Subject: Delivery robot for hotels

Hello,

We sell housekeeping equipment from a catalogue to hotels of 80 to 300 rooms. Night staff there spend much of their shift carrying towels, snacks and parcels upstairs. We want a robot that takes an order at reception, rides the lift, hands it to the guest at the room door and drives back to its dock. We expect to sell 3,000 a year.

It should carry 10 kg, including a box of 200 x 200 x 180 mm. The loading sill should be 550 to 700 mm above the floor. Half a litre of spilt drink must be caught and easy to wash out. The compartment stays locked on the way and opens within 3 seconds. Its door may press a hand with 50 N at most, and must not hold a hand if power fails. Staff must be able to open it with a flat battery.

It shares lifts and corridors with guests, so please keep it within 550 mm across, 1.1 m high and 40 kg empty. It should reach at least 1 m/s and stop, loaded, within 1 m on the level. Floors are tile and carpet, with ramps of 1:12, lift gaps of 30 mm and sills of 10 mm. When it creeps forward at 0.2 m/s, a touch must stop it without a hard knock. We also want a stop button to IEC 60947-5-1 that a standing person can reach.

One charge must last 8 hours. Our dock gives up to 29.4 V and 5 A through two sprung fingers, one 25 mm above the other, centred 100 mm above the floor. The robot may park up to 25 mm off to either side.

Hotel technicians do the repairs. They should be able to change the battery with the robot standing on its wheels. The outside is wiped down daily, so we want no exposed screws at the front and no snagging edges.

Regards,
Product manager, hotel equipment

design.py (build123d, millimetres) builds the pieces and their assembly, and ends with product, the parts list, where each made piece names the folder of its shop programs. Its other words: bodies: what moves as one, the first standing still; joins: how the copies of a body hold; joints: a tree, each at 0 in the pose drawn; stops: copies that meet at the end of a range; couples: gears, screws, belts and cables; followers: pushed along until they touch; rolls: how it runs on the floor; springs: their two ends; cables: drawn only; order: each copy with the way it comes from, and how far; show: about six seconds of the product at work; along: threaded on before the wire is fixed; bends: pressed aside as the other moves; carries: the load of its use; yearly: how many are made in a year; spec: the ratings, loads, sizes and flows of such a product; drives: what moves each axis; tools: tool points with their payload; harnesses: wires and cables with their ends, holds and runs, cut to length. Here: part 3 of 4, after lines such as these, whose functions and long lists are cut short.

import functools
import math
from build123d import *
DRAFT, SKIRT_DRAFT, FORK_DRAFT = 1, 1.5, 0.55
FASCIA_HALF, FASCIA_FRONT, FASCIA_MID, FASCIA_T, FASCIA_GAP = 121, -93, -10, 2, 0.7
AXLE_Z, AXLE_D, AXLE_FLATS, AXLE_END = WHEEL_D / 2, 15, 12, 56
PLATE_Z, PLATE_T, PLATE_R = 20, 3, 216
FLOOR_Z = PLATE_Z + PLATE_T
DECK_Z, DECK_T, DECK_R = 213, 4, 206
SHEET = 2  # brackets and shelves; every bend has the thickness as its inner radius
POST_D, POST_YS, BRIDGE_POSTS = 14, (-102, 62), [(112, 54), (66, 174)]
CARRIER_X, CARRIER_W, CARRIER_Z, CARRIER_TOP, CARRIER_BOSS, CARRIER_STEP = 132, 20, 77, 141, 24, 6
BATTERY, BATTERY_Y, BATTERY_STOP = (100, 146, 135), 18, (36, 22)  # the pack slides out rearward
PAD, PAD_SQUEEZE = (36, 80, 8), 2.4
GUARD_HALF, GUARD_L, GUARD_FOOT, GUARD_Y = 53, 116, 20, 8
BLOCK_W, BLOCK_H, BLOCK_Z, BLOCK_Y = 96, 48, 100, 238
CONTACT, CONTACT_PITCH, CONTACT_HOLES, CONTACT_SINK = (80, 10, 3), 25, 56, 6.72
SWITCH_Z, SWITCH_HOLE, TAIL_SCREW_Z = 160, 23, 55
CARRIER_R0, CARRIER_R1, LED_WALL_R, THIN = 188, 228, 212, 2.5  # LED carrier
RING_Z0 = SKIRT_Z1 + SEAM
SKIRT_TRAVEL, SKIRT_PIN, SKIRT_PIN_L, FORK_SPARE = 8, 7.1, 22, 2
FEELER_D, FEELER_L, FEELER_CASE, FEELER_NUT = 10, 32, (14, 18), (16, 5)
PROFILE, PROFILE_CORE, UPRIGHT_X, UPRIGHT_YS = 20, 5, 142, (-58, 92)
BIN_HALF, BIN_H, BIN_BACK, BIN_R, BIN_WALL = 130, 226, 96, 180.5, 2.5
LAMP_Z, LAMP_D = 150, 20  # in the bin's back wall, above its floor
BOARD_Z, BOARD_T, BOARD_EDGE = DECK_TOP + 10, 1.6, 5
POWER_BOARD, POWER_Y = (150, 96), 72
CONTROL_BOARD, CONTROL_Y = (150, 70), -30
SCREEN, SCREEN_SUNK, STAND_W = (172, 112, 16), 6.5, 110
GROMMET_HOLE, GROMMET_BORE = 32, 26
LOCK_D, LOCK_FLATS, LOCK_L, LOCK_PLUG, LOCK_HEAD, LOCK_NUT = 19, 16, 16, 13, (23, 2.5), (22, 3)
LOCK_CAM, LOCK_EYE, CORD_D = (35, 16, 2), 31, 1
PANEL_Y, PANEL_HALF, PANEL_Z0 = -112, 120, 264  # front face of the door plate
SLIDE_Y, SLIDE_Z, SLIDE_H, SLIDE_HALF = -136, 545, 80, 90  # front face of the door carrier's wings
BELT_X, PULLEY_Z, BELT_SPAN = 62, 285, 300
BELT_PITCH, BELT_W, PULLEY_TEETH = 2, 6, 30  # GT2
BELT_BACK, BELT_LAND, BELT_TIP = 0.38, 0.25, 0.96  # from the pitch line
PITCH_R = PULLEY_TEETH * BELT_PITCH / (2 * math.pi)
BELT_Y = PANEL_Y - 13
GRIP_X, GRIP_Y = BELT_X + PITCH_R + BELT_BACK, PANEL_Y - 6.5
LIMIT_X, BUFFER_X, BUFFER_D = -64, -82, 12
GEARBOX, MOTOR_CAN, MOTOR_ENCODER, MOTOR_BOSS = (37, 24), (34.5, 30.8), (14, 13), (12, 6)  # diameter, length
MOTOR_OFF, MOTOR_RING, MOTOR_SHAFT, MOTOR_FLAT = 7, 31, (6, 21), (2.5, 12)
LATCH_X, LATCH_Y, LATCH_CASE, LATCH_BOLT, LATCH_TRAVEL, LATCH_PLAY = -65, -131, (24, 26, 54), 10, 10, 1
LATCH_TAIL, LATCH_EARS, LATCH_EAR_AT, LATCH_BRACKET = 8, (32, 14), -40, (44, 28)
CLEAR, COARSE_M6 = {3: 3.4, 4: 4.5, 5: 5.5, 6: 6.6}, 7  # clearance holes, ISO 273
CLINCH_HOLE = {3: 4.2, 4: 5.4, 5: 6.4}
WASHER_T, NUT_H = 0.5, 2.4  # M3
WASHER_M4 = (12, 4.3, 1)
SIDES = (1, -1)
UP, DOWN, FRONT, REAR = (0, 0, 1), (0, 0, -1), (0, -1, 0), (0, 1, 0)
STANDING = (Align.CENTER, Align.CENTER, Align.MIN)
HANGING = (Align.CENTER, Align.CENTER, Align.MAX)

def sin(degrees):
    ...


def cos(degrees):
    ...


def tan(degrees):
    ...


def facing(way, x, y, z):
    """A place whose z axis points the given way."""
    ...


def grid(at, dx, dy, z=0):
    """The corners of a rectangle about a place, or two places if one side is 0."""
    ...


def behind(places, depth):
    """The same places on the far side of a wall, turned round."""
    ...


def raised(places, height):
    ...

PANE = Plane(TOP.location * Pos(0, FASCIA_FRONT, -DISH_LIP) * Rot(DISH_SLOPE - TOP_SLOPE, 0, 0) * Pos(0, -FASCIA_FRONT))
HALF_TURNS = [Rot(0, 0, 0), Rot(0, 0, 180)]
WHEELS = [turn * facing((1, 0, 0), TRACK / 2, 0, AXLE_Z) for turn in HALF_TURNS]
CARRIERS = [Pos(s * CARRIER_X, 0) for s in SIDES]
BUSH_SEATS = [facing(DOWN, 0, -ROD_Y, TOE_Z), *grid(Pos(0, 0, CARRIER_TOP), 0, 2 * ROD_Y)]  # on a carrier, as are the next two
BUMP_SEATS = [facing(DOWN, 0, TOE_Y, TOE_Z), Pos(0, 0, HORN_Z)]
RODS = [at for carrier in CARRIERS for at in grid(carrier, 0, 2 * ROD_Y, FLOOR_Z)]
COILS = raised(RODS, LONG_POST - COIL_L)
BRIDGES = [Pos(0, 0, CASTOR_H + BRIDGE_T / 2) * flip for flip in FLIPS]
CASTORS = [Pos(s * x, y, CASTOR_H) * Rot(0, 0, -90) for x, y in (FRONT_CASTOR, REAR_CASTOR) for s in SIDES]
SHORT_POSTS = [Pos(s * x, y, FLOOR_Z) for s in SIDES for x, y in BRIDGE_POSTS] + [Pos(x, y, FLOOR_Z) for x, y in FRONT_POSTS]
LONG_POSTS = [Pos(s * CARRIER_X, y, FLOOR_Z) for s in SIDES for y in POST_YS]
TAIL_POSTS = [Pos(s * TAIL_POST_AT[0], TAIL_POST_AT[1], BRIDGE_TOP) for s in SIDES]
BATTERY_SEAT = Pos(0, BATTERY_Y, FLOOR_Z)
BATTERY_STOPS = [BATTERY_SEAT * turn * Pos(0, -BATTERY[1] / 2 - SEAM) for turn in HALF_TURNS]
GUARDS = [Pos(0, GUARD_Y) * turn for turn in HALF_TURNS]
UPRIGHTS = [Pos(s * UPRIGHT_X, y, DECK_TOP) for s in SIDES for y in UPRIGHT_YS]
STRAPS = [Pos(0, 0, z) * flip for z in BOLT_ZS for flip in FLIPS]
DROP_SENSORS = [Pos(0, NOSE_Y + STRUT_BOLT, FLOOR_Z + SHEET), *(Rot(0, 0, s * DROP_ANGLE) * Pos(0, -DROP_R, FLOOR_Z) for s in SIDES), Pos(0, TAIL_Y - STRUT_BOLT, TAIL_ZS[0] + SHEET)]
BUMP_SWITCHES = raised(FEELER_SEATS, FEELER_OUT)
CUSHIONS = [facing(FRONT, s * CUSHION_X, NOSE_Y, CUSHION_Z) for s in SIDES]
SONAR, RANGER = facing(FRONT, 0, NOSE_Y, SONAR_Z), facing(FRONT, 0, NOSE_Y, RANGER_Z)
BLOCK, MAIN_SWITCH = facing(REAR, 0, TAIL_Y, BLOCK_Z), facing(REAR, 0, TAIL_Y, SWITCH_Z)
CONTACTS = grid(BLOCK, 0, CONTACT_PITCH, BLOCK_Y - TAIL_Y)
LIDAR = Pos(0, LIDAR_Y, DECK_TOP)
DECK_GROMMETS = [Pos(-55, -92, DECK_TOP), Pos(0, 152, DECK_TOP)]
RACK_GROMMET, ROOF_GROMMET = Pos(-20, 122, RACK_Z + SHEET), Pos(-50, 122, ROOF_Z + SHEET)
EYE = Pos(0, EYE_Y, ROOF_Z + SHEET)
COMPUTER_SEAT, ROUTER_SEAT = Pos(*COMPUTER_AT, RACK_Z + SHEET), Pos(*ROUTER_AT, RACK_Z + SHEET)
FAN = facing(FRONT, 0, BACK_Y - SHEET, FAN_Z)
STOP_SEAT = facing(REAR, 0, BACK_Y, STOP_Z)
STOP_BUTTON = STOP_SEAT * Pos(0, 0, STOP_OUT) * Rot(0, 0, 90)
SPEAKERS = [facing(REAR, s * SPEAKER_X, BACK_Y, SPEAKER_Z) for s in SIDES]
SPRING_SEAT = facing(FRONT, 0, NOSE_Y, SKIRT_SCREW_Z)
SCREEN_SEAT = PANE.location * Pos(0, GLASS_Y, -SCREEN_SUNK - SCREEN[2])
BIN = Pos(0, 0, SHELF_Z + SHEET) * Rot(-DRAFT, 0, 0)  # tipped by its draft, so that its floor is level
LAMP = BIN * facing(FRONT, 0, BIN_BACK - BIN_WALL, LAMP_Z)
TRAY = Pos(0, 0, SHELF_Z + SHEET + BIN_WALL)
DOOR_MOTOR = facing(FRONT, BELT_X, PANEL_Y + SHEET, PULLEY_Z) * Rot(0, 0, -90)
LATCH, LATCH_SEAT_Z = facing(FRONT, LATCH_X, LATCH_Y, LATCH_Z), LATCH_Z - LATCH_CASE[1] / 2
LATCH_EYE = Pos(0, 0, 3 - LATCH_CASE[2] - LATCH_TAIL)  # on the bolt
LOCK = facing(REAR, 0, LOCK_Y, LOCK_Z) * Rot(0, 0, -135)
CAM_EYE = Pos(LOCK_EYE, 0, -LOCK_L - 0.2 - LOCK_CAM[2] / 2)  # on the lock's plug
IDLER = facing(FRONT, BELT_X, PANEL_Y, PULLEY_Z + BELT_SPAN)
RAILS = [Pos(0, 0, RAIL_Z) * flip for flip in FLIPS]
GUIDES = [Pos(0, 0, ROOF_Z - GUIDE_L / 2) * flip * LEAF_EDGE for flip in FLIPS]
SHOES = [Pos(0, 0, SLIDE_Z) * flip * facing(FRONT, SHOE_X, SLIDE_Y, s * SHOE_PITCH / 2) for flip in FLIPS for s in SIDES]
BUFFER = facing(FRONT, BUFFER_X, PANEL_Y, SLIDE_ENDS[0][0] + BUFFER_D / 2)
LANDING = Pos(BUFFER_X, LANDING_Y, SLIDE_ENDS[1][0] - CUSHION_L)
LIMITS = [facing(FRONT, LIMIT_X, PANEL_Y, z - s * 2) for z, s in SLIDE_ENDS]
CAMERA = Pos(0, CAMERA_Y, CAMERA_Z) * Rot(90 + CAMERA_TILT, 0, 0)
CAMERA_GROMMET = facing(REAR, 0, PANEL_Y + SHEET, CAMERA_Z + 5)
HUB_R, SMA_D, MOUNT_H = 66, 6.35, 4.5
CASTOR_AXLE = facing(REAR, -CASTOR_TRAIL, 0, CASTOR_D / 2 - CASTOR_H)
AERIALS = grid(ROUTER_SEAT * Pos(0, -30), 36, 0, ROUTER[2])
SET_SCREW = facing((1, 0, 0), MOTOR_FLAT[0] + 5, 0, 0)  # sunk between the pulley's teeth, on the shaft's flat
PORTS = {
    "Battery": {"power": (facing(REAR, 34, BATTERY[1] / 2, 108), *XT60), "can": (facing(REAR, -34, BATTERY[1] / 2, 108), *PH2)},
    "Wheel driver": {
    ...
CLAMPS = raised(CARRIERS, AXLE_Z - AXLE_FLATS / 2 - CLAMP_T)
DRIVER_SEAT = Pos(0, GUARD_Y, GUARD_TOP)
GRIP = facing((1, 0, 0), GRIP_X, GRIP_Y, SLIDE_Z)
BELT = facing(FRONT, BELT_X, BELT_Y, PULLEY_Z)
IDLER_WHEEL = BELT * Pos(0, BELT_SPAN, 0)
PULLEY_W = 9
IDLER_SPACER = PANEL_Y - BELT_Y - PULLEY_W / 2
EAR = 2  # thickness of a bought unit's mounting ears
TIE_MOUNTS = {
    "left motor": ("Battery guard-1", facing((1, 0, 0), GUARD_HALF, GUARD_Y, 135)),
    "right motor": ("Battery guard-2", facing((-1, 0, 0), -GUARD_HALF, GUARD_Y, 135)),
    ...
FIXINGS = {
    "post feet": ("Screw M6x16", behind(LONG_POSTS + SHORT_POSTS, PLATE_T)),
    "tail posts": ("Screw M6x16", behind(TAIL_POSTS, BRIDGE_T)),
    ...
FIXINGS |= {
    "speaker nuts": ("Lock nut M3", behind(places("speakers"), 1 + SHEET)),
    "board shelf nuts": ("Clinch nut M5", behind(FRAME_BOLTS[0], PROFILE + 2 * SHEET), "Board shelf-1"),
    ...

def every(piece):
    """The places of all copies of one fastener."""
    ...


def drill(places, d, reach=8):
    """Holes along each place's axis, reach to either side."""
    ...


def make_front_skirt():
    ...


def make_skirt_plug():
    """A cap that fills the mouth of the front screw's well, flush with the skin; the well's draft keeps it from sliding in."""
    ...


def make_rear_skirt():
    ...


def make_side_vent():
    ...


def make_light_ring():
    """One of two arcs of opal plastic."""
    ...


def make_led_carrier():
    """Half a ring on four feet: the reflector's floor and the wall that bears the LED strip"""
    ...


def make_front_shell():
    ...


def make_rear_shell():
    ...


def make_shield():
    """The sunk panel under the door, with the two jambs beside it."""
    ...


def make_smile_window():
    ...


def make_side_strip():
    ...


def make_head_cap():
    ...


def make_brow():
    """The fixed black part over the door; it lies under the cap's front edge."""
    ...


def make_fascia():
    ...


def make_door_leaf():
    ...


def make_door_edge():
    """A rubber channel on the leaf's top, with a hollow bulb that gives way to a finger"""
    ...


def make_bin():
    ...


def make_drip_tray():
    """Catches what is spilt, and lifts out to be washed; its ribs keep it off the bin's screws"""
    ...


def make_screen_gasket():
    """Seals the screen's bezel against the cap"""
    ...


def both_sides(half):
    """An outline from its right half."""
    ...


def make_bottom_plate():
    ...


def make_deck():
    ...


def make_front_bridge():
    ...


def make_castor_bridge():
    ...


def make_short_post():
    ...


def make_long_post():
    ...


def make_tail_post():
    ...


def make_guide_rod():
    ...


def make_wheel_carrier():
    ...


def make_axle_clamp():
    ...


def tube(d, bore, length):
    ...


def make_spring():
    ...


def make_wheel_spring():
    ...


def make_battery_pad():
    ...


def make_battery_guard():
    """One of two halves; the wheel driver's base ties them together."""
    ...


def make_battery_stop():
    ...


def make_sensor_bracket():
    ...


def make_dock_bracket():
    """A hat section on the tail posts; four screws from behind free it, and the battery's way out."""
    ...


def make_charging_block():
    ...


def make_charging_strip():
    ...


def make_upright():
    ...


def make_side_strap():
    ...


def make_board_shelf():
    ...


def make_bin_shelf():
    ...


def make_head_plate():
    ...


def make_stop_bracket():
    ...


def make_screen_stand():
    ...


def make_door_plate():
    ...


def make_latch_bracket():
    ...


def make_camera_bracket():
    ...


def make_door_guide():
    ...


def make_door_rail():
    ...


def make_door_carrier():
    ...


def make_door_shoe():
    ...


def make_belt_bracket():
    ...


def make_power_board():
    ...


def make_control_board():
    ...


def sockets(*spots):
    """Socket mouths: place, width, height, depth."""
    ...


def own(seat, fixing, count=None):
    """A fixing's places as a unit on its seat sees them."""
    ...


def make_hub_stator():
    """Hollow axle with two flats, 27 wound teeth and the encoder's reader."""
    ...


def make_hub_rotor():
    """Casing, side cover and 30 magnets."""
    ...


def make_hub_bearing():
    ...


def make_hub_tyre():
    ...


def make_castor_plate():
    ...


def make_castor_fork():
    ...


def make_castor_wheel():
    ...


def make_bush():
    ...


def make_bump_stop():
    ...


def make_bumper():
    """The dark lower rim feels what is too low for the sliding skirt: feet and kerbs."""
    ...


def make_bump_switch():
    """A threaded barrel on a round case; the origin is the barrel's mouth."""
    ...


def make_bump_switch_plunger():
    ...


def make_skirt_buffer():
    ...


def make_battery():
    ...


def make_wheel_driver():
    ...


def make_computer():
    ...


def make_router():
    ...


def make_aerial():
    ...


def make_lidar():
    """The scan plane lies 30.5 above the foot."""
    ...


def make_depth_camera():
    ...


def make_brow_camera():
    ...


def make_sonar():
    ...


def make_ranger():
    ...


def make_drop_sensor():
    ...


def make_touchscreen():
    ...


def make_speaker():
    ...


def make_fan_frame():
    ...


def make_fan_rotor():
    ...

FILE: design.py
def make_stop_body():
    with BuildPart() as body:
        Cylinder(14.75, 11, align=STANDING)
        Cylinder(11, 13, align=HANGING)
        Box(3, 12.6, 1.8, align=(Align.CENTER, Align.MAX, Align.MAX))  # key against turning
        drill([Pos(0, 0, 11)], 18.2, 8)
    return body.part


def make_stop_head():
    with BuildPart() as head:
        with Locations((0, 0, 20)):
            Cylinder(20, 19, align=STANDING)
        fillet(head.edges().sort_by(Axis.Z)[-1], 9)
        with Locations((0, 0, 8)):
            Cylinder(9, 12, align=STANDING)
    return head.part


def make_stop_contacts():
    """Fixing ring and two normally closed blocks."""
    with BuildPart() as block:
        with Locations((0, 0, -SHEET)):
            Cylinder(14.5, 17, align=HANGING)
        with Locations((0, 0, -19)), GridLocations(10, 0, 2, 1):
            Box(9.7, 38, 28, align=HANGING)
        drill([Pos()], 22, 14)
        sockets(*PORTS["Stop contacts"].values())
    return block.part


def make_switch_body():
    with BuildPart() as body:
        Cylinder(13, 2.2, align=STANDING)
        Cylinder(SWITCH_HOLE / 2 - 0.1, 17, align=HANGING)
        with Locations(*grid(Pos(0, 0, -SHEET), SWITCH_HOLE - 1, 0)):  # snap catches
            Box(1.8, 4, 3, align=HANGING)
        with Locations(*grid(Pos(0, 0, -17), 0, 9)):
            Box(6.3, 0.8, 8, align=HANGING)
        drill([Pos()], 19.8, 7)
        drill([Rot(0, 90, 0)], 2.1, 10.8)
    return body.part


def make_switch_rocker():
    with BuildPart() as rocker:
        with Locations(Rot(10, 0, 0) * Pos(0, 0, 1)):
            Cylinder(9.2, 7)
        Cylinder(1, 21.4, rotation=(0, 90, 0))
    return rocker.part


def make_led_strip():
    foot = RING_Z0 + THIN + 4
    r0, r1 = [LED_WALL_R + 0.05 - (z - RING_Z0 - THIN) * tan(DRAFT) for z in (foot, foot + 10)]
    with BuildPart() as strip:
        with BuildSketch(Plane.XZ.rotated((0, 0, -6))):
            Polygon((r0, foot), (r0 + 2, foot), (r1 + 2, foot + 10), (r1, foot + 10), align=None)
        revolve(axis=Axis((0, 0, 0), DOWN), revolution_arc=171)
    return strip.part


def make_bin_lamp():
    with BuildPart() as lamp:
        Cylinder(14, 3, align=STANDING)
        fillet(lamp.edges().sort_by(Axis.Z)[-1], 2)
        Cylinder(LAMP_D / 2, 10, align=HANGING)
        with BuildSketch(Plane.XZ):  # snap catches
            Polygon(*both_sides([(LAMP_D / 2 - 0.2, -BIN_WALL - 4), (LAMP_D / 2 + 0.5, -BIN_WALL)]), align=None)
        extrude(amount=2, both=True)
    return lamp.part


def grommet(panel):
    with BuildPart() as ring:
        bore, hole = GROMMET_BORE / 2, GROMMET_HOLE / 2
        with BuildSketch(Plane.XZ):
            Polygon((bore, 1), (bore + 1, 2), (hole + 3, 2), (hole + 3, 0), (hole, 0), (hole, -panel), (hole + 1.2, -panel),
                    (hole - 0.5, -panel - 2.5), (bore + 1, -panel - 2.5), (bore, -panel - 1), align=None)
        revolve(axis=Axis.Z)
    return ring.part


def make_tie_mount():
    """The cable lies along y; the tie passes under the bridge."""
    with BuildPart() as mount:
        Box(19, 19, 1.5, align=STANDING)
        Box(5, 10, MOUNT_H, align=STANDING)
        with Locations((0, 0, 1.5)):
            Box(5, 5, 1.8, align=STANDING, mode=Mode.SUBTRACT)
    return mount.part


def make_door_motor():
    with BuildPart() as motor:
        length = 0
        for d, more in (GEARBOX, MOTOR_CAN, MOTOR_ENCODER):
            length += more
            with Locations((0, -MOTOR_OFF)):
                Cylinder(d / 2, length, align=HANGING)
        with Locations((0, -MOTOR_OFF, -GEARBOX[1] - MOTOR_CAN[1] - 2.5)):  # the encoder's board and its socket
            Cylinder(MOTOR_CAN[0] / 2 - 1, BOARD_T, align=HANGING)
            with Locations((0, -13)):
                Box(16, 6, 8.5, align=HANGING)
        Cylinder(MOTOR_BOSS[0] / 2, MOTOR_BOSS[1], align=STANDING)
        sockets(*PORTS["Door motor"].values())
        drill([Pos()], MOTOR_SHAFT[0] + 0.06, MOTOR_BOSS[1])
        with Locations((0, -MOTOR_OFF)), PolarLocations(MOTOR_RING / 2, 6, 30):
            Cylinder(1.5, 3.5, align=HANGING, mode=Mode.SUBTRACT)
    return motor.part


def make_door_motor_shaft():
    (d, length), (flat, flat_l) = MOTOR_SHAFT, MOTOR_FLAT
    with BuildPart() as shaft:
        with Locations((0, 0, length)):
            Cylinder(d / 2, length + MOTOR_BOSS[1] - 0.1, align=HANGING)
        chamfer(shaft.edges().sort_by(Axis.Z)[-1], 0.4)
        with Locations((0, flat + d / 2, length)):
            Box(d, d, flat_l, align=HANGING, mode=Mode.SUBTRACT)
    return shaft.part


def make_latch():
    """Coil and case."""
    width, height, length = LATCH_CASE
    with BuildPart() as latch:
        Box(*LATCH_CASE, align=HANGING)
        with Locations((0, (EAR - height) / 2, LATCH_EAR_AT + 2)):
            Box(LATCH_EARS[0] + 8, EAR, LATCH_EARS[1] + 12)
        Box(LATCH_BOLT + 0.2, LATCH_BOLT + 0.2, 3 * LATCH_TRAVEL, align=HANGING, mode=Mode.SUBTRACT)
        drill([Pos()], 5.2, length)
        drill(own(LATCH, "latch"), CLEAR[3])
    return latch.part


def make_latch_bolt():
    """Bevelled underneath, where the rising carrier pushes it back; its tail has an eye for the release cord."""
    with BuildPart() as bolt:
        with Locations((0, 0, LATCH_TRAVEL)):
            Box(LATCH_BOLT, LATCH_BOLT, 3 * LATCH_TRAVEL, align=HANGING)
        chamfer(bolt.edges().group_by(Axis.Z)[-1].sort_by(Axis.Y)[0], LATCH_BOLT - 1)
        Cylinder(2.5, LATCH_CASE[2] + LATCH_TAIL, align=HANGING)
        drill([LATCH_EYE * Rot(90, 0, 0)], 2 * CORD_D)
    return bolt.part


def lock_section(play=0):
    """The lock's barrel, with the two flats that keep it from turning."""
    with BuildSketch() as section:
        Circle((LOCK_D + play) / 2)
        Rectangle(2 * LOCK_D, LOCK_FLATS + play, mode=Mode.INTERSECT)
    return section.sketch


def make_lock_barrel():
    with BuildPart() as barrel:
        extrude(lock_section(), amount=-LOCK_L)
        Cylinder(LOCK_HEAD[0] / 2, LOCK_HEAD[1], align=STANDING)
        chamfer(barrel.edges().sort_by(Axis.Z)[-1], 1)
        Hole(LOCK_PLUG / 2 + 0.05)
    return barrel.part


def make_lock_ring():
    with BuildPart() as ring:
        with Locations((0, 0, -SHEET - LOCK_NUT[1])):
            add(nut(LOCK_D + 0.1, *LOCK_NUT))
    return ring.part


def make_lock_plug():
    (reach, width, thick), cam = LOCK_CAM, CAM_EYE.position.Z
    with BuildPart() as plug:
        with Locations((0, 0, LOCK_HEAD[1])):
            Cylinder(LOCK_PLUG / 2, LOCK_HEAD[1] - cam, align=HANGING)
            Box(2.3, 7.8, LOCK_L, align=HANGING, mode=Mode.SUBTRACT)  # keyway
        with BuildSketch(Plane.XY.offset(cam)):
            with Locations(((reach - width / 2) / 2, 0)):
                SlotOverall(reach + width / 2, width)
        extrude(amount=thick / 2, both=True)
        with BuildSketch(Plane.XY.offset(cam)):  # the cam's screw
            RegularPolygon(4, 6, major_radius=False)
        extrude(amount=-4.5)
        drill([CAM_EYE], 2 * CORD_D)
    return plug.part


def toothed_wheel():
    with BuildPart() as wheel:
        with BuildSketch():
            Circle(PITCH_R - BELT_LAND)
            with PolarLocations(PITCH_R - BELT_LAND, PULLEY_TEETH, 180 / PULLEY_TEETH):
                Rectangle(1.5, 1.25, mode=Mode.SUBTRACT)
        extrude(amount=3.5, both=True)
        with Locations(*[(0, 0, s * 3.9) for s in SIDES]):
            Cylinder(11, 0.8)
    return wheel.part


def make_pulley():
    with BuildPart() as pulley:
        add(toothed_wheel())
        Hole(MOTOR_SHAFT[0] / 2)
        drill([SET_SCREW], 4, 6)
    return pulley.part


def make_idler():
    with BuildPart() as idler:
        add(toothed_wheel())
        Hole(4.05)
        drill([Pos()], 11.1, 2.55)
    return idler.part


def make_idler_race():
    with BuildPart() as race:
        Cylinder(4, PULLEY_W)
        Cylinder(5.5, 5)
        Hole(2.52)
    return race.part


def make_belt():
    def spot(along, inward):
        r, half = PITCH_R - inward, BELT_SPAN + math.pi * PITCH_R
        turn = math.degrees(max(along % half - BELT_SPAN, 0) / PITCH_R)
        x, y = r * cos(turn), min(along % half, BELT_SPAN) + r * sin(turn)
        return (x, y) if along < half else (-x, BELT_SPAN - y)

    tooth = [(-0.6, BELT_LAND), (-0.35, BELT_TIP), (0.35, BELT_TIP), (0.6, BELT_LAND)]
    teeth = 2 * BELT_SPAN // BELT_PITCH + PULLEY_TEETH
    with BuildPart() as belt:
        with BuildSketch(Plane.XY.offset(-BELT_W / 2)):
            with Locations((0, BELT_SPAN / 2)):
                SlotCenterToCenter(BELT_SPAN, 2 * (PITCH_R + BELT_BACK), rotation=90)
            Polygon(*[spot((k + 0.5) * BELT_PITCH + u, h) for k in range(teeth) for u, h in tooth], align=None, mode=Mode.SUBTRACT)
        extrude(amount=BELT_W)
    return belt.part


def make_belt_clamp():
    across = BELT_Y - GRIP_Y
    with BuildPart() as clamp:
        with Locations((-3.5, 0)):
            Box(15, 20, 5, align=HANGING)
        with Locations((across - 0.5, 0)):
            Box(8, 20, BELT_BACK + BELT_LAND + 0.2, align=HANGING, mode=Mode.SUBTRACT)
            with GridLocations(0, BELT_PITCH, 1, 10):
                Box(8, 1.2, BELT_BACK + BELT_TIP, align=HANGING, mode=Mode.SUBTRACT)
        drill(own(GRIP, "belt clamp"), 3)
    return clamp.part


def make_limit_switch():
    with BuildPart() as switch:
        with BuildSketch():
            RectangleRounded(17, 26, 2)
        extrude(amount=PANEL_Y - SLIDE_Y - SHEET - 1.5)
        drill(raised(own(LIMITS[0], "limits", 2), -SHEET), 3, 6)
        Cylinder(5.1, 2 * SHEET, align=HANGING)
        sockets(*PORTS["End sensor"].values())
    return switch.part


def make_door_buffer():
    with BuildPart() as buffer:
        Cylinder(BUFFER_D / 2, 25, align=STANDING)
        drill([Pos()], 4, 6)
    return buffer.part


def screw(d, length, head, height, rounded=True, point=False):
    with BuildPart() as part:
        with BuildSketch(Plane.XZ):
            tip = [(0.1 * d, -length), (d / 2, 0.8 * d - length)] if point else [(0.39 * d, -length), (d / 2, 0.12 * d - length)]
            crown = [(head / 2, 0.3 * height), (0.4 * head, 0.7 * height), (0.25 * head, height)] if rounded else [(head / 2, height)]
            Polygon((0, -length), *tip, (d / 2, 0), (head / 2, 0), *crown, (0, height), align=None)
        revolve(axis=Axis.Z)
        with BuildSketch(Plane.XY.offset(height)):
            RegularPolygon(0.31 * d, 6, major_radius=False)
        extrude(amount=-0.6 * height, mode=Mode.SUBTRACT)
    return part.part


def make_contact_screw():
    with BuildPart() as part:
        Cone(1.5, CONTACT_SINK / 2, CONTACT_SINK / 2 - 1.5, align=HANGING)
        Cylinder(1.5, 16, align=HANGING)
        with BuildSketch():
            RegularPolygon(1, 6, major_radius=False)
        extrude(amount=-1.2, mode=Mode.SUBTRACT)
    return part.part


def make_set_screw():
    with BuildPart() as part:
        Cylinder(2, 5, align=HANGING)
        with BuildSketch():
            RegularPolygon(1, 6, major_radius=False)
        extrude(amount=-2, mode=Mode.SUBTRACT)
    return part.part


def nut(d, flats, height):
    with BuildPart() as part:
        with BuildSketch():
            RegularPolygon(flats / 2, 6, major_radius=False)
            Circle(d / 2, mode=Mode.SUBTRACT)
        extrude(amount=height)
    return part.part


def lock_nut(d, flats, height, overall):
    with BuildPart() as part:
        add(nut(d, flats, height))
        add(tube(0.9 * flats, d, overall))
    return part.part


def clinch_nut(d, body, height):
    with BuildPart() as part:
        Cylinder(body / 2, height, align=STANDING)
        Cylinder(CLINCH_HOLE[d] / 2, 0.9, align=HANGING)
        Hole(d / 2)
    return part.part


def copies(piece, spots):
    return [at * piece for at in spots]


if __name__ == "__main__":
    assembly = Compound(children=[
        Pos() * make_front_skirt(),  # Front skirt-1
        Pos() * make_skirt_plug(),  # Skirt plug-1
        Pos() * make_rear_skirt(),  # Rear skirt-1
        *copies(make_side_vent(), HALF_TURNS),  # Side vent
        *copies(make_light_ring(), HALF_TURNS),  # Light ring
        *copies(make_led_carrier(), HALF_TURNS),  # LED carrier
        *copies(make_led_strip(), HALF_TURNS),  # LED strip
        Pos() * make_front_shell(),  # Front shell-1
        Pos() * make_rear_shell(),  # Rear shell-1
        Pos() * make_shield(),  # Shield-1
        Pos() * make_smile_window(),  # Smile window-1
        *copies(make_side_strip(), HALF_TURNS),  # Side strip
        Pos() * make_head_cap(),  # Head cap-1
        Pos() * make_brow(),  # Brow-1
        PANE.offset(-FASCIA_T).location * make_fascia(),  # Fascia-1
        Pos() * make_door_leaf(),  # Door leaf-1
        Pos() * make_door_edge(),  # Door edge-1
        BIN * make_bin(),  # Bin-1

        TRAY * make_drip_tray(),  # Drip tray-1
        Pos() * make_bottom_plate(),  # Bottom plate-1
        Pos() * make_deck(),  # Deck-1
        *copies(make_castor_bridge(), BRIDGES),  # Castor bridge
        BRIDGES[0] * make_front_bridge(),  # Front bridge-1
        *copies(make_short_post(), SHORT_POSTS),  # Short post
        *copies(make_long_post(), LONG_POSTS),  # Long post
        *copies(make_tail_post(), TAIL_POSTS),  # Tail post
        *copies(make_guide_rod(), RODS),  # Guide rod
        *copies(make_wheel_spring(), COILS),  # Wheel spring
        *copies(make_wheel_carrier(), CARRIERS),  # Wheel carrier
        *copies(make_axle_clamp(), CLAMPS),  # Axle clamp
        *copies(make_bush(), [carrier * at for carrier in CARRIERS for at in BUSH_SEATS]),  # Bush
        *copies(make_bump_stop(), [carrier * at for carrier in CARRIERS for at in BUMP_SEATS]),  # Bump stop
        *copies(make_hub_stator(), WHEELS),  # Hub stator
        *copies(make_hub_bearing(), [wheel * Pos(0, 0, z) for wheel in WHEELS for z in (-18.95, 9.95)]),  # Hub bearing
        *copies(make_hub_rotor(), WHEELS),  # Hub rotor
        *copies(make_hub_tyre(), WHEELS),  # Hub tyre
        *copies(make_castor_plate(), CASTORS),  # Castor plate
        *copies(make_castor_fork(), CASTORS),  # Castor fork
        *copies(make_castor_wheel(), [at * CASTOR_AXLE for at in CASTORS]),  # Castor wheel
        Pos() * make_bumper(),  # Bumper-1
        SPRING_SEAT * make_spring(),  # Spring-1
        *copies(make_bump_switch(), BUMP_SWITCHES),  # Bump switch
        *copies(make_bump_switch_plunger(), BUMP_SWITCHES),  # Bump switch plunger
        *copies(make_skirt_buffer(), [*CUSHIONS, LANDING]),  # Skirt buffer
        BATTERY_SEAT * make_battery(),  # Battery-1
        *copies(make_battery_stop(), BATTERY_STOPS),  # Battery stop
        *copies(make_battery_pad(), grid(DRIVER_SEAT, BATTERY[0] / 2, 0, -SHEET - PAD[2])[::-1]),  # Battery pad
        *copies(make_battery_guard(), GUARDS),  # Battery guard
        DRIVER_SEAT * make_wheel_driver(),  # Wheel driver-1
        Pos() * make_sensor_bracket(),  # Sensor bracket-1
        SONAR * make_sonar(),  # Sonar-1
        RANGER * make_ranger(),  # Ranger-1
        *copies(make_drop_sensor(), DROP_SENSORS),  # Drop sensor
        Pos() * make_dock_bracket(),  # Dock bracket-1
        BLOCK * make_charging_block(),  # Charging block-1
        *copies(make_charging_strip(), CONTACTS),  # Charging strip
        MAIN_SWITCH * make_switch_body(),  # Main switch-1
        MAIN_SWITCH * make_switch_rocker(),  # Main switch rocker-1
        Pos(0, POWER_Y, BOARD_Z) * make_power_board(),  # Power board-1
        Pos(0, CONTROL_Y, BOARD_Z) * make_control_board(),  # Control board-1
        LIDAR * make_lidar(),  # Lidar-1
        *copies(grommet(DECK_T), DECK_GROMMETS),  # Deck grommet
        *copies(grommet(SHEET), [RACK_GROMMET, ROOF_GROMMET, CAMERA_GROMMET]),  # Shelf grommet
        *copies(make_tie_mount(), [at for _, at in TIE_MOUNTS.values()]),  # Tie mount
        *copies(make_upright(), UPRIGHTS),  # Upright
        *copies(make_side_strap(), STRAPS),  # Side strap
        Pos() * make_board_shelf(),  # Board shelf-1
        COMPUTER_SEAT * make_computer(),  # Computer-1
        ROUTER_SEAT * make_router(),  # Router-1
        *copies(make_aerial(), AERIALS),  # Aerial
        FAN * make_fan_frame(),  # Fan frame-1
        FAN * make_fan_rotor(),  # Fan rotor-1
        Pos() * make_bin_shelf(),  # Bin shelf-1
        LAMP * make_bin_lamp(),  # Bin lamp-1
        Pos() * make_head_plate(),  # Head plate-1
        Pos() * make_screen_stand(),  # Screen stand-1
        SCREEN_SEAT * make_touchscreen(),  # Touchscreen-1
        SCREEN_SEAT * Pos(0, 0, SCREEN[2]) * make_screen_gasket(),  # Screen gasket-1
        EYE * make_brow_camera(),  # Brow camera-1
        *copies(make_speaker(), SPEAKERS),  # Speaker
        STOP_SEAT * make_stop_bracket(),  # Stop bracket-1
        STOP_BUTTON * make_stop_body(),  # Stop button-1
        STOP_BUTTON * make_stop_head(),  # Stop button head-1
        STOP_BUTTON * make_stop_contacts(),  # Stop contacts-1
        Pos() * make_door_plate(),  # Door plate-1
        *copies(make_door_rail(), RAILS),  # Door rail
        *copies(make_door_guide(), GUIDES),  # Door guide
        Pos() * make_door_carrier(),  # Door carrier-1
        *copies(make_door_shoe(), SHOES),  # Door shoe
        Pos() * make_belt_bracket(),  # Belt bracket-1
        GRIP * make_belt_clamp(),  # Belt clamp-1
        DOOR_MOTOR * make_door_motor(),  # Door motor-1
        DOOR_MOTOR * make_door_motor_shaft(),  # Door motor shaft-1
        BELT * make_pulley(),  # Pulley-1
        BELT * make_belt(),  # Belt-1
        IDLER_WHEEL * make_idler(),  # Idler-1
        IDLER_WHEEL * make_idler_race(),  # Idler race-1
        IDLER * tube(10, 5.3, IDLER_SPACER),  # Idler spacer-1
        *copies(make_limit_switch(), LIMITS),  # End sensor
        BUFFER * make_door_buffer(),  # Door buffer-1
        Pos() * make_latch_bracket(),  # Latch bracket-1
        LATCH * make_latch(),  # Latch-1
        LATCH * make_latch_bolt(),  # Latch bolt-1
        LOCK * make_lock_barrel(),  # Lock barrel-1
        LOCK * make_lock_plug(),  # Lock plug-1
        LOCK * make_lock_ring(),  # Lock ring-1
        CAMERA * make_depth_camera(),  # Depth camera-1
        Pos() * make_camera_bracket(),  # Camera bracket-1
        *copies(screw(6, 16, 10.5, 3.3), every("Screw M6x16")),  # Screw M6x16
        *copies(screw(6, 8, 10.5, 3.3), every("Screw M6x8")),  # Screw M6x8
        *copies(screw(6, 20, 10, 6, rounded=False), every("Cap screw M6x20")),  # Cap screw M6x20
        *copies(screw(5, 8, 9.5, 2.75), every("Screw M5x8")),  # Screw M5x8
        *copies(screw(5, 30, 9.5, 2.75), every("Screw M5x30")),  # Screw M5x30
        *copies(screw(4, 6, 7.6, 2.2), every("Screw M4x6")),  # Screw M4x6
        *copies(screw(4, 8, 7.6, 2.2), every("Screw M4x8")),  # Screw M4x8
        *copies(screw(4, 10, 7.6, 2.2), every("Screw M4x10")),  # Screw M4x10
        *copies(screw(4, 12, 7.6, 2.2), every("Screw M4x12")),  # Screw M4x12
        *copies(screw(4, 20, 7.6, 2.2), every("Screw M4x20")),  # Screw M4x20
        *copies(screw(3, 6, 5.7, 1.65), every("Screw M3x6")),  # Screw M3x6
        *copies(screw(3, 8, 5.7, 1.65), every("Screw M3x8")),  # Screw M3x8
        *copies(screw(3, 5, 5.7, 1.65), every("Screw M3x5")),  # Screw M3x5
        *copies(make_set_screw(), every("Set screw M4x5")),  # Set screw M4x5
        *copies(make_contact_screw(), every("Contact screw M3x16")),  # Contact screw M3x16
        *copies(screw(3.5, 13, 6.6, 2.9, point=True), every("Tapping screw 3.5x13")),  # Tapping screw 3.5x13
        *copies(screw(4.2, 13, 8, 3.5, point=True), every("Tapping screw 4.2x13")),  # Tapping screw 4.2x13
        *copies(tube(7, 3.2, WASHER_T), every("Wave washer M3")),  # Wave washer M3
        *copies(tube(*WASHER_M4), every("Washer M4")),  # Washer M4
        *copies(nut(FEELER_D, *FEELER_NUT), every("Thin nut M10x1")),  # Thin nut M10x1
        *copies(nut(3, 5.5, NUT_H), every("Nut M3")),  # Nut M3
        *copies(lock_nut(3, 5.5, NUT_H, 4), every("Lock nut M3")),  # Lock nut M3
        *copies(lock_nut(5, 8, 4.7, 6.2), every("Lock nut M5")),  # Lock nut M5
        *copies(clinch_nut(5, 8.7, 2), every("Clinch nut M5")),  # Clinch nut M5
        *copies(clinch_nut(4, 7.9, 2), every("Clinch nut M4")),  # Clinch nut M4
        *copies(clinch_nut(3, 6.3, 1.5), every("Clinch nut M3")),  # Clinch nut M3
        *copies(tube(CLINCH_HOLE[3], 3, BOARD_Z - DECK_Z), every("Standoff M3x14")),  # Standoff M3x14
        *copies(tube(SKIRT_PIN, 4, SKIRT_PIN_L), every("Standoff M4x22")),  # Standoff M4x22
    ])


# ---- Words for the product's description
def xyz(at):
    return [round(v, 3) for v in at.position]


def axis(at, way=UP):
    return [round(v, 5) for v in (at * Pos(*way)).position - at.position]


def named(piece, *numbers):
    return [f"{piece}-{k}" for k in numbers]


def fasteners(fixing):
    """The copies of one fixing, each with its place."""
    piece, spots = FIXINGS[fixing][:2]
    earlier = list(FIXINGS)[:list(FIXINGS).index(fixing)]
    first = 1 + sum(len(FIXINGS[name][1]) for name in earlier if FIXINGS[name][0] == piece)
    return [(f"{piece}-{k}", at) for k, at in enumerate(spots, first)]


def put(names, way=None, travel=40, **more):
    return {"put": [names] if isinstance(names, str) else names, **({"from": list(way), "travel": travel} if way else {}), **more}


def drive(fixing, part=slice(None), travel=22):
    """Steps that put a fixing's fasteners in, each along its own axis."""
    ways = {}
    for name, at in fasteners(fixing)[part]:
        ways.setdefault(tuple(axis(at)), []).append(name)
    return [put(names, way, travel) for way, names in ways.items()]


def group(name, *steps):
    return {"group": name, "steps": list(steps)}


def made(material, finish, *names):
    return {name: {"folder": name.lower().replace(" ", "_"), "material": material, "finish": finish} for name in names}


def unit(name, material, finish, grams, threads=(), **more):
    return {"bought": name, "material": material, "finish": finish, "grams": grams, **({"threads": list(threads)} if threads else {}), **more}


def thread(at, d, pitch, start, end, male=False):
    return {"male": male, "d": d, "pitch": pitch, "from": xyz(at * Pos(0, 0, start)), "to": xyz(at * Pos(0, 0, end))}


def m3_holes(spots, wall):
    return [thread(at, 3, 0.5, -wall, -wall - 6) for at in spots]


def hinge(name, on, at, way=UP, **more):
    return {"name": name, "type": "hinge", "on": on, "moves": name, "at": xyz(at), "axis": axis(at, way), **more}


def slide(name, at, way, travel, **more):
    return {"name": name, "type": "slide", "on": "frame", "moves": name, "at": xyz(at), "axis": list(way), "range": travel, **more}


def castor(k):
    return [put([f"Castor plate-{k}", f"Castor fork-{k}", f"Castor wheel-{k}"], DOWN), *drive("castors", slice(4 * k - 4, 4 * k))]


def wheel_module(k):
    return group(
        f"wheel module {k}", put(f"Wheel carrier-{k}"), put([f"Bush-{3 * k - 2}", f"Bump stop-{2 * k - 1}"], DOWN), put([*named("Bush", 3 * k - 1, 3 * k), f"Bump stop-{2 * k}"], UP),
        put([f"Hub stator-{k}", f"Hub rotor-{k}", f"Hub tyre-{k}", *named("Hub bearing", 2 * k - 1, 2 * k)], axis(WHEELS[k - 1])),
        put(f"Axle clamp-{k}", DOWN, 90), *drive("axles", slice(2 * k - 2, 2 * k)))


def unsprung(k):
    """The copies that slide with one wheel carrier."""
    return [*(f"{piece}-{k}" for piece in ("Wheel carrier", "Axle clamp", "Hub stator")), *named("Bush", 3 * k - 2, 3 * k - 1, 3 * k),
            *(name for piece in ("Hub bearing", "Bump stop") for name in named(piece, 2 * k - 1, 2 * k)), *(name for name, _ in fasteners("axles")[2 * k - 2:2 * k])]


def feeler(k):
    return group(f"feeler {k}", put([f"Bump switch-{k}", f"Bump switch plunger-{k}"]), put(f"Thin nut M10x1-{k}", FRONT, 50))


def rear_castor(k):
    return group(f"rear castor {k}", put(f"Castor bridge-{k}"), put(f"Tail post-{k}", UP), *drive("tail posts", slice(k - 1, k)), *castor(k + 2))


def guard_half(k):
    return group(f"guard half {k}", put(f"Battery guard-{k}"), *drive(("left guard nuts", "right guard nuts")[k - 1]),
                 put(f"Battery pad-{k}", DOWN, 150), put(f"Tie mount-{k}", (SIDES[k - 1], 0, 0)))


def light_arc(k):
    return group(f"light arc {k}", put(f"LED carrier-{k}"), put(f"LED strip-{k}", UP), put(f"Light ring-{k}", UP))


# ---- Wiring
# Rails: BAT 24 V (29.4 V full) from the pack, 15 A fuse, through the main switch to ON.
#   DRIVE 24 V 12 A from ON through relays K1 and K2 in series; K1 closes first and charges the driver through a resistor across K2.
#   +24V, 2 A fuse: control board, end sensors, latch, lights, stop button. DOCK 29.4 V 5 A, 7.5 A fuse and a diode, from the strips.
#   STOP1, STOP2: +24V behind the stop button's two contacts. STOP1 feeds the door's bridge and K1, STOP2 the driver's quick-stop input and K2.
#   The button kills the door's motor at once, and the leaf then yields to a hand; the driver brakes at 1 m/s2,
#   and the relays drop about 1.5 s later, whatever the controller does.
#   FEED, 5 A fuse: both converters. +12V_A 2.5 A: computer, and by USB the lidar and the depth camera. +12V_B 1.5 A: router, fan, screen.
#   +5V, made on the control board, 0.5 A polyfuse: sensors.
# Hub motors, Hall sensors, encoders: wheel driver, by the Motor harnesses; it takes DRIVE by the Drive lead, and its orders by CAN.
# CAN has no ground wire: all three nodes share the pack's minus, and no thin wire lies beside the traction return.
# Door motor, latch, encoder and end sensors: bridge U4, switch Q7 and inputs of the control board, by the Door harness.
# Sonar, ranger, front drop sensor, safety edge: control board, by the Nose harness; the drop sensors at the wheels by Flanks, the skirt's switches by Bump.
# The rear drop sensor goes by the power board and the Link.
# Stop button, bin lamp, screen: Head harness. Computer, router, fan: Rack harness. Speakers and brow camera: the screen's own sockets.
RACK_PINS = ["+12V_A", "GND", "+12V_B", "GND", "+12V_B", "GND"]
HEAD_PINS = ["+12V_B", "GND", "+24V", "STOP1", "+24V", "STOP2", "+24V", "LAMP"]
LINK_PINS = ["+24V", "GND", "+5V", "GND", "DOCK_SENSE", "COIL1", "COIL2", "MID_SENSE", "DRIVE_SENSE", "DROP4", "STOP1", "STOP2", "LAMP"]
NOSE_PINS = ["+5V", "GND", "TRIG", "ECHO", "+5V", "GND", "RANGE", "+5V", "GND", "DROP1", "EDGE", "GND"]
FLANK_PINS, TAIL_PINS, BUMP_PINS = ["+5V", "GND", "DROP2", "+5V", "GND", "DROP3"], ["+5V", "GND", "DROP4"], ["BUMP", "EDGE"]
DOOR_PINS = ["DOOR_B", "DOOR_A", "+5V", "GND", "TACH", "+24V", "GND", "SHUT", "+24V", "GND", "OPEN"]
CAN_PINS, LIGHT_PINS, LATCH_PINS = ["CAN_H", "CAN_L", "STOP2"], ["+24V", "RED", "GREEN", "BLUE"], ["+24V", "LATCH"]
SEATS = {
    "Battery": [BATTERY_SEAT], "Wheel driver": [DRIVER_SEAT], "Computer": [COMPUTER_SEAT], "Router": [ROUTER_SEAT], "Touchscreen": [SCREEN_SEAT], "Lidar": [LIDAR],
    "Depth camera": [CAMERA], "Brow camera": [EYE], "Sonar": [SONAR], "Ranger": [RANGER], "Drop sensor": DROP_SENSORS, "End sensor": LIMITS,
    "Stop contacts": [STOP_BUTTON], "Door motor": [DOOR_MOTOR], "Bump switch": BUMP_SWITCHES,
}
ANTI_X, PLUS_X = (-1, 0, 0), (1, 0, 0)
HANDS = {1: "left", 2: "right"}
HEAVY = "AWG16 silicone"


def socket(board, ref, **more):
    return {"board": f"{board} board-1", "ref": ref, **more}


def lead(copy, at, by="lead", **more):
    return {"on": copy, "by": by, "at": xyz(at), "out": axis(at), "row": axis(at, PLUS_X), **more}


def port(piece, name, by, copy=1, **more):
    return lead(f"{piece}-{copy}", SEATS[piece][copy - 1] * PORTS[piece][name][0], by, **more)


def tie(mount, bundle):
    at = TIE_MOUNTS[mount][1] * Pos(0, 0, MOUNT_H + bundle / 2)
    return {"tie": f"Tie mount-{list(TIE_MOUNTS).index(mount) + 1}", "at": xyz(at), "along": axis(at, REAR)}


def breakout(x, y, z, along):
    return {"at": [x, y, z], "along": list(along)}


def wires(start, end, nets, size, amps, pins=None):
    """Wires from the given pins of one end, whose nets are listed, to the other end's pins in turn."""
    signals = ("yellow", "white", "green", "blue", "grey", "violet", "brown")
    colours = {"GND": "black", **dict.fromkeys(("BAT", "FUSED", "ON", "DRIVE", "DOCK", "+24V", "+12V_A", "+12V_B"), "red"), "+5V": "orange"}
    return [[nets[pin - 1], f"{start}.{pin}", f"{end}.{k}", f"{size} {colours.get(nets[pin - 1], signals[(pin - 1) % 7])}", amps]
            for k, pin in enumerate(pins or range(1, len(nets) + 1), 1)]


def harness(name, after, ends, runs, strands=(), **more):
    return {"name": name, "after": after, "ends": ends, "runs": runs, "wires": list(strands), **more}


def covered(cover, *via):
    return {"via": list(via), "cover": cover}


def patch(name, after, kind, a, b, *via):
    """A ready-made data cable; a name on its way is a tie mount."""
    return harness(name, after, {"a": a, "b": b}, [["a", *via, "b"]], holds={mount: tie(mount, 4) for mount in via if isinstance(mount, str)},
                   cables=[{"kind": kind, "d": 3.6, "from": "a", "to": "b", "amps": 0.5 * ("USB" in kind)}])


def motor_harness(k):
    s = SIDES[k - 1]
    return harness(
        f"Motor {HANDS[k]}", "@deck",
        {"hub": lead(f"Hub stator-{k}", *behind([WHEELS[k - 1]], AXLE_END), pitch=0.7), "phases": port("Wheel driver", f"phases {k}", "MR30"), "encoder": port("Wheel driver", f"encoder {k}", "JST PH 7")},
        [covered("sleeve", "hub", 105, [s * 76, 0, 90], "tie"), ["tie", 70, [s * 70, GUARD_Y + s * 18, 167], "phases"], ["tie", 70, [s * 63, GUARD_Y - s * 18, 171], "encoder"]],
        wires("hub", "phases", ["U", "V", "W"], "AWG18 silicone", 6)
        + wires("hub", "encoder", ["U", "V", "W", "+5V", "GND", "HALL_U", "HALL_V", "HALL_W", "ENC_A", "ENC_B"], "AWG28 silicone", 0.05, range(4, 11)),
        holds={"tie": tie(f"{HANDS[k]} motor", 7)})


HARNESSES = [
    motor_harness(1), motor_harness(2),
    harness("Battery lead", "@deck", {"board": socket("Power", "J1"), "pack": port("Battery", "power", "XT60", after="Rear shell-1")},
            [["board", 275, [-30, 120, 285], [-6, 148, 250], [-4, 148, 205], [30, 146, 155], "pack"]], wires("board", "pack", ["GND", "BAT"], "AWG12 silicone", 14)),
    harness("Switch lead", "@tail", {"board": socket("Power", "J2", keyed="male on the board"), "switch": lead("Main switch-1", behind([MAIN_SWITCH], 20)[0] * Rot(0, 0, 90), "spade 6.3", pitch=9)},
            [["board", 265, [-5, 115, 285], [3, 157, 250], [3, 157, 208], [12, 125, 185], [4, 125, 163], "switch"]], wires("board", "switch", ["FUSED", "ON"], HEAVY, 14)),
    harness("Drive lead", "@deck", {"board": socket("Power", "J3", keyed="female on the board"), "driver": port("Wheel driver", "power", "XT30")},
            [["board", 225, [28, 118, 272], [6, 146, 245], [4, 146, 210], [-8, 110, 188], "driver"]], wires("board", "driver", ["GND", "DRIVE"], HEAVY, 12)),
    harness("Charge lead", "Lock nut M3-1",
            {"board": socket("Power", "J4", after="@tail"),
             **{name: {**lead(copy, at, "ring M3"), "out": [-math.copysign(1, at.position.X), 0, 0], "row": FRONT} for name, (copy, at) in zip(("plus", "minus"), fasteners("tag nuts")[::3])}},
            [["board", 210, [-45, 125, 268], [-7, 157, 240], [-6, 157, 205], "tie", 80, [-8, 184, 110], "fork"], ["fork", 39, "plus"], ["fork", 39, "minus"]],
            wires("board", "plus", ["DOCK", "GND"], "AWG18 silicone", 5, [1]) + wires("board", "minus", ["DOCK", "GND"], "AWG18 silicone", 5, [2]),
            holds={"tie": tie("charge", 5), "fork": breakout(0, 205, BLOCK_Z, REAR)}),
    harness("Tail", "@tail", {"board": socket("Power", "J8"), "drop": port("Drop sensor", "io", "JST PH 3", 4)},
            [["board", 170, [14, 130, 252], [9, 152, 235], [9, 153, 205], "tie", 105, [20, 180, 85], "drop"]], wires("board", "drop", TAIL_PINS, "AWG26", 0.03), holds={"tie": tie("tail", 2.4)}),
    harness("Link", "@deck", {"power": socket("Power", "J7"), "control": socket("Control", "J1")},
            [["power", 90, [35, 14, 272], "control"]], wires("power", "control", LINK_PINS, "AWG22", 0.6)),
    harness("CAN", "@deck", {"board": socket("Control", "J4", keyed="label CAN"), "driver": port("Wheel driver", "can", "JST PH 3")},
            [covered("twisted", "board", 190, [-30, -74, 256], [-49, -88, 235], [-49, -90, 198], [-30, -80, 174], "driver")], wires("board", "driver", CAN_PINS, "AWG26", 0.05)),
    harness("Pack CAN", "Battery-1", {"driver": port("Wheel driver", "pack", "JST PH 2"), "pack": port("Battery", "can", "JST PH 2")},
            [covered("twisted", "driver", 115, [-32, 112, 160], "pack")], wires("driver", "pack", CAN_PINS[:2], "AWG26", 0.05)),
    harness("Nose", "@deck",
            {"board": socket("Control", "J3"), "sonar": port("Sonar", "io", "JST PH 4"), "ranger": port("Ranger", "io", "JST PH 3"),
             "drop": port("Drop sensor", "io", "JST PH 3", keyed="label floor"), "edge": lead("Bumper-1", Rot(0, 0, -10) * facing(REAR, 0, 5 - PLATE_R, FLOOR_Z + 2))},
            [covered("braid", "board", 170, [-54, -76, 262], [-60, -95, 235], [-60, -100, 195], "deck"), ["deck", 150, [-48, -168, 175], [-6, -168, 126], "ranger"],
             ["deck", 115, [-52, -172, 190], [-30, -180, 172], [-6, -190, 170], "tie"], ["tie", 110, [-18, -188, 120], [-12, -168, 95], "sonar"], ["tie", 120, [17, -193, 115], [15, -193, 75], "drop"],
             ["tie", 140, [-15, -195, 115], [-18, -194, 75], [-30, -194, 42], "edge"]],
            [wire for end, pins in (("sonar", (1, 2, 3, 4)), ("ranger", (5, 6, 7)), ("drop", (8, 9, 10)), ("edge", (11, 12))) for wire in wires("board", end, NOSE_PINS, "AWG26", 0.03, pins)],
            holds={"deck": tie("sensors", 5), "tie": tie("nose", 4)}),
    harness("Flanks", "@deck", {"board": socket("Control", "J8"), **{hand: port("Drop sensor", "io", "JST PH 3", k + 1) for k, hand in HANDS.items()}},
            [["board", 115, [-40, -78, 260], [-50, -98, 235], "fork"], ["fork", 115, [-20, -110, 186], "deck", 135, [115, -114, 195], "left post"], ["fork", 115, [-90, -116, 178], "right post"],
             *([f"{hand} post", 115, [SIDES[k - 1] * 150, -114, 85], hand] for k, hand in HANDS.items())],
            wires("board", "left", FLANK_PINS, "AWG26", 0.03, (1, 2, 3)) + wires("board", "right", FLANK_PINS, "AWG26", 0.03, (4, 5, 6)),
            holds={"fork": breakout(-50, -99, 200, DOWN), "deck": tie("flank", 2.4),
                   **{f"{hand} post": {"tie": f"Long post-{2 * k - 1}", "at": [SIDES[k - 1] * CARRIER_X, POST_YS[0] - POST_D / 2 - 1.2, 140], "along": UP} for k, hand in HANDS.items()}}),
    harness("Bump", "@deck", {"board": socket("Control", "J9"), **{hand: port("Bump switch", "io", "JST PH 2", k) for k, hand in HANDS.items()}},
            [["board", 215, [5, -76, 256], [-38, -88, 245], [-46, -93, 222], [-42, -92, 196], [-10, -98, 198], "tie"], *(["tie", 60, hand] for hand in HANDS.values())],
            [["BUMP", "board.1", "left.1", "AWG26 yellow", 0.01], ["BUMP_LINK", "left.2", "right.1", "AWG26 green", 0.01], ["EDGE", "right.2", "board.2", "AWG26 white", 0.01]],
            holds={"tie": tie("bump", 2.4)}),
    harness("Door", "@door unit",
            {"board": socket("Control", "J5"), "motor": port("Door motor", "io", "JST PH 6"), **{name: port("End sensor", "io", "JST PH 3", k) for k, name in enumerate(("shut", "open"), 1)},
             "switch": socket("Control", "J10"), "latch": lead("Latch-1", LATCH * facing(REAR, 0, LATCH_CASE[1] / 2, LATCH_EAR_AT))},
            [covered("braid", "board", 190, [-60, -20, 285], [-92, -85, 305], "low"), ["low", 100, [-80, -103, 316], "plate", 90, [10, -80, 298], "motor"], ["low", 100, [-92, -92, 305], [-76, -82, 292], "open"],
             ["switch", 215, [-30, -15, 290], [-85, -75, 318], "low"], ["low", 160, "high"], ["high", 100, [-78, -96, 570], "shut"], ["high", 70, [-82, -98, 535], "latch"]],
            [wire for end, pins, amps in (("motor", range(1, 6), 0.3), ("shut", (6, 7, 8), 0.02), ("open", (9, 10, 11), 0.02)) for wire in wires("board", end, DOOR_PINS, "AWG24", amps, pins)]
            + wires("switch", "latch", LATCH_PINS, "AWG24", 0.3),
            holds={"low": tie("door low", 7.5), "high": tie("door high", 4), "plate": tie("door motor", 4)}),
    harness("Rack", "@rack",
            {"board": socket("Power", "J5"), "computer": port("Computer", "power", "Micro-Fit 2x1"), "router": port("Router", "power", "Micro-Fit 2x1"), "fan": lead("Fan frame-1", FAN * facing(ANTI_X, -30, 10, 8))},
            [covered("braid", "board", 175, [62, 115, 340], "tie", 85, [-10, 128, 378], "fork"), ["fork", 85, [-14, 100, 438], "computer"], ["fork", 115, [-50, 95, 440], "router"], ["fork", 75, [-45, 140, 445], "fan"]],
            wires("board", "computer", RACK_PINS, "AWG22", 1.9, (1, 2)) + wires("board", "router", RACK_PINS, "AWG22", 0.4, (3, 4)) + wires("board", "fan", RACK_PINS, "AWG22", 0.15, (5, 6)),
            holds={"tie": tie("rack", 5.4), "fork": breakout(-20, 128, 412, UP)}),
    harness("Head", "@head",
            {"board": socket("Power", "J6"), "router": port("Router", "screen", "RJ45"), "screen": port("Touchscreen", "power", "Micro-Fit 2x1"), "lan": port("Touchscreen", "lan", "RJ45"),
             "lamp": lead("Bin lamp-1", *behind([LAMP], 10)), **{name: port("Stop contacts", name, "ferrule", pitch=10) for name in ("in", "out")}},
            [covered("braid", "board", 175, [68, 98, 345], "t0", 260, [-15, 112, 375], [-26, 119, 405], [-60, 118, 445], [-130, 109, 475], "t1"), ["router", 135, [-115, 100, 435], "t1"],
             covered("braid", "t1", 60, "t2", 125, "t3", 100, "fork"), ["fork", 105, [-25, 128, 770], "lamp"], ["fork", 85, "in"], ["fork", 195, [0, 120, 782], [48, 128, 785], "out"],
             ["fork", 285, [-46, 122, 835], [-30, 115, 868], [60, 85, 866], "screen"], ["fork", 180, [-55, 120, 835], [-64, 92, 862], "lan"]],
            wires("board", "screen", HEAD_PINS, "AWG22", 0.7, (1, 2))
            + [wire for end, pins, amps in (("in", (3, 5), 0.3), ("out", (4, 6), 0.3), ("lamp", (7, 8), 0.03)) for wire in wires("board", end, HEAD_PINS, "AWG22", amps, pins)],
            cables=[{"kind": "Cat6 slim patch cable", "d": 3.6, "from": "router", "to": "lan"}],
            holds={**{f"t{k}": {"tie": "Upright-4", "at": [-UPRIGHT_X, UPRIGHT_YS[1] + PROFILE / 2 + 4, z], "along": UP} for k, z in enumerate((510, 570, 690), 1)},
                   "t0": tie("head", 6.2), "fork": breakout(-85, 122, 760, (0.7, 0, 0.7))}),
    harness("Sound", "@screen", {"screen": port("Touchscreen", "sound", "JST PH 4"), **{f"speaker{k}": lead(f"Speaker-{k}", SPEAKERS[k - 1] * facing(FRONT, 0, -12, -14), "solder", pitch=6) for k in HANDS}},
            [["screen", 130, [-44, 105, 903], [-50, 129, 865], "fork"], ["fork", 130, [0, 138, 826], [45, 148, 826], "speaker1"], ["fork", 41, "speaker2"]],
            [wire for k in HANDS for wire in wires("screen", f"speaker{k}", ["L+", "L-", "R+", "R-"], "AWG26", 0.5, (2 * k - 1, 2 * k))], holds={"fork": breakout(-50, 130, 835, DOWN)}),
    harness("Eye", "@screen", {"screen": port("Touchscreen", "eye", "JST PH 4"), "camera": port("Brow camera", "usb", "JST PH 4")},
            [covered("twisted", "screen", 105, "camera")], wires("screen", "camera", ["+5V", "D-", "D+", "GND"], "AWG28", 0.12)),
    *(harness(f"Light {k}", f"@light arc {k}", {"board": socket("Control", ref), "strip": lead(f"LED strip-{k}", Rot(0, 0, angle) * facing(way, -LED_WALL_R - 1, 0, 232) * Rot(0, 0, 90), pitch=2)},
              [["strip", 85, [-205, -2 * s, 231], [-180, -s, 226], "tie", 105, [-90, y, 250], "board"]], wires("board", "strip", LIGHT_PINS, "AWG24", 0.13), holds={"tie": tie("lights", 4)})
      for k, s, ref, angle, way, y in ((1, 1, "J7", 3, REAR, -28), (2, -1, "J6", -6, FRONT, -14))),
    patch("Lidar cable", "@door unit", "USB cable", port("Lidar", "usb", "USB-C"), port("Computer", "lidar", "USB-A"), 200, [30, -84, 230], [90, -90, 255], "lidar", 105, [80, -100, 395]),
    patch("Camera cable", "@door unit", "USB cable", port("Depth camera", "usb", "USB-C"), port("Computer", "camera", "USB-A"), 300, [15, -55, 474], [60, 70, 470], [70, 110, 440]),
    patch("Control cable", "@rack", "USB cable", socket("Control", "J2"), port("Computer", "control", "USB-A"), 250, [122, -20, 265], [70, -18, 330], [20, 5, 378], "control", 190, [-8, 98, 372], [-15, 118, 392], [0, 120, 425], [28, 108, 425]),
    patch("Network cable", "@rack", "Cat6 slim patch cable", port("Router", "lan", "RJ45"), port("Computer", "lan", "RJ45"), 110, [-55, -95, 420]),
]


HUB = "hub servo motor 6.5 inch, brushless, 24 V 150 W, 5 N m rated, 12 N m peak, Hall sensors and 1024-line encoder, sealed bearings, solid tyre"
CASTOR = "swivel castor, top plate 52 x 52, 63 x 21 polyurethane, ball races, 40 kg"
GEAR_MOTOR = "gear motor 37 mm, 24 V, 100 rpm, 0.35 N m, encoder"
LATCH_UNIT = "solenoid latch 24 V 6 W, sprung bevel bolt 10 x 10, stroke 10, locked without power, with release tail and leads"
LOCK_UNIT = "cam lock 19 x 16, cam 35, 2 keys, keyed alike"
IDLER_UNIT = "idler pulley GT2, 30 teeth, 6 mm belt, with ball bearing, bore 5"
STOP_UNIT = "emergency stop button to IEC 60947-5-1, 22 mm, 40 mm head, twist release"
SWITCH_UNIT = "round rocker switch, hole 23, on-off, 16 A 30 V DC"
FEELER_UNIT = "plunger switch, normally closed, gold contacts 30 V 0.1 A, barrel M10 x 1, opens after 1.5 mm of 10 mm travel, PH socket"
FAN_UNIT = "axial fan 60 x 60 x 15, 12 V 1.6 W, 28 m3/h"
CORD_WAY = [round(v, 3) for v in ((LOCK * CAM_EYE).position - (LATCH * LATCH_EYE).position).normalized()]

product = {
    "name": "Hotel delivery robot",
    "yearly": 3000,
    "pieces": {
        **made("ABS", "#f4f5f7 plastic", "Front skirt", "Rear skirt", "Front shell", "Rear shell", "Shield", "Head cap", "LED carrier"),
        **made("ABS", "black plastic", "Side strip", "Side vent"),
        **made("ABS", "light grey plastic", "Bin"),
        **made("PP", "light grey plastic", "Drip tray"),
        **made("HDPE", "black plastic", "Door guide"),
        **made("HDPE", "#f4f5f7 plastic", "Skirt plug"),
        **made("PC-ABS V0", "black plastic", "Charging block"),
        **made("PC", "#08080a plastic", "Door leaf", "Brow", "Smile window"),  # black, but clear to infrared
        **made("PC", "#10f080 plastic", "Light ring"),
        **made("acrylic", "#1c1d22 plastic", "Fascia"),
        **made("acetal (POM)", "white plastic", "Door shoe"),
        **made("mild steel S235", "zinc steel", "Bottom plate", "Castor bridge", "Front bridge", "Axle clamp"),
        **made("galvanised steel DX51D", "zinc steel", "Battery guard", "Battery stop", "Sensor bracket", "Dock bracket", "Board shelf", "Side strap", "Door plate", "Door carrier",
               "Belt bracket", "Camera bracket", "Stop bracket", "Latch bracket"),
        **made("aluminium 5052-H32", "aluminium", "Deck", "Bin shelf", "Head plate", "Screen stand"),
        **made("aluminium 6061-T6", "aluminium", "Short post", "Long post", "Tail post", "Wheel carrier"),
        **made("aluminium 6063-T6", "aluminium", "Upright", "Door rail"),
        **made("stainless steel 303", "stainless steel", "Guide rod"),
        **made("spring steel", "blackened steel", "Spring", "Wheel spring"),
        **made("foam", "dark grey foam", "Battery pad", "Screen gasket"),
        **made("brass C260", "nickel", "Charging strip"),
        **made("FR4", "green", "Power board", "Control board"),
        "Hub stator": unit(HUB, "steel", "steel", 1350),
        "Hub bearing": unit(HUB, "bearing steel", "steel", 30),
        "Hub rotor": unit(HUB, "aluminium", "black paint", 1100),
        "Hub tyre": unit(HUB, "rubber", "black rubber", 400),
        "Castor plate": unit(CASTOR, "zinc steel", "zinc steel", 85),
        "Castor fork": unit(CASTOR, "zinc steel", "zinc steel", 95),
        "Castor wheel": unit(CASTOR, "polyurethane", "dark grey plastic", 65),
        "Bush": unit("flanged composite bush 12 x 14 x 12, flange 20", "mild steel strip with sintered bronze and PTFE lining", "tin-plated steel", 4.88),
        "Bump stop": unit("rubber bump stop 18 x 15, stud M6 x 12", "rubber", "black rubber", 9, [thread(Pos(), 6, 1, 0, -12, True)]),
        "Bumper": unit("pressure-sensitive safety edge 12 x 13, clip-on for 3 mm plate, 1360 long, with 8k2 end resistor and lead", "rubber EPDM", "black rubber", 200),
        "Bump switch": unit(FEELER_UNIT, "brass", "nickel", 16, [thread(Pos(), FEELER_D, 1, 0, -FEELER_L, True)]),
        "Bump switch plunger": unit(FEELER_UNIT, "acetal (POM)", "white plastic", 0.6),
        "Skirt buffer": unit("rubber buffer 20 x 30, 55 shore A, tapped M6", "rubber", "black rubber", 16, [thread(Pos(), 6, 1, 0, 8)]),

        "Battery": unit("lithium-ion battery pack 24 V 20 Ah (7S) with protection board, thermistor, 30 A fuse, CAN and handle", "lithium cells", "#2060c0 plastic", 3900),
        "Wheel driver": unit("two-channel brushless servo driver 24 V, 2 x 15 A peak, CAN, 24 V quick-stop input, shorts the windings without power", "aluminium", "black paint", 400),
        "Computer": unit("fanless navigation computer 12 V 18 W", "aluminium", "dark grey paint", 850),
        "Router": unit("Wi-Fi and 4G router 12 V 4 W", "steel", "black paint", 190, [thread(ROUTER_SEAT.inverse() * at, SMA_D, 0.706, 0, 7, True) for at in AERIALS]),
        "Aerial": unit("rod aerial, SMA, 105 long", "TPE", "black plastic", 9, [thread(Pos(), SMA_D, 0.706, 0, 8)]),
        "Lidar": unit("scanning lidar 25 m, 5 V 2 W, USB", "PC", "black plastic", 160, m3_holes(own(LIDAR, "lidar"), DECK_T)),
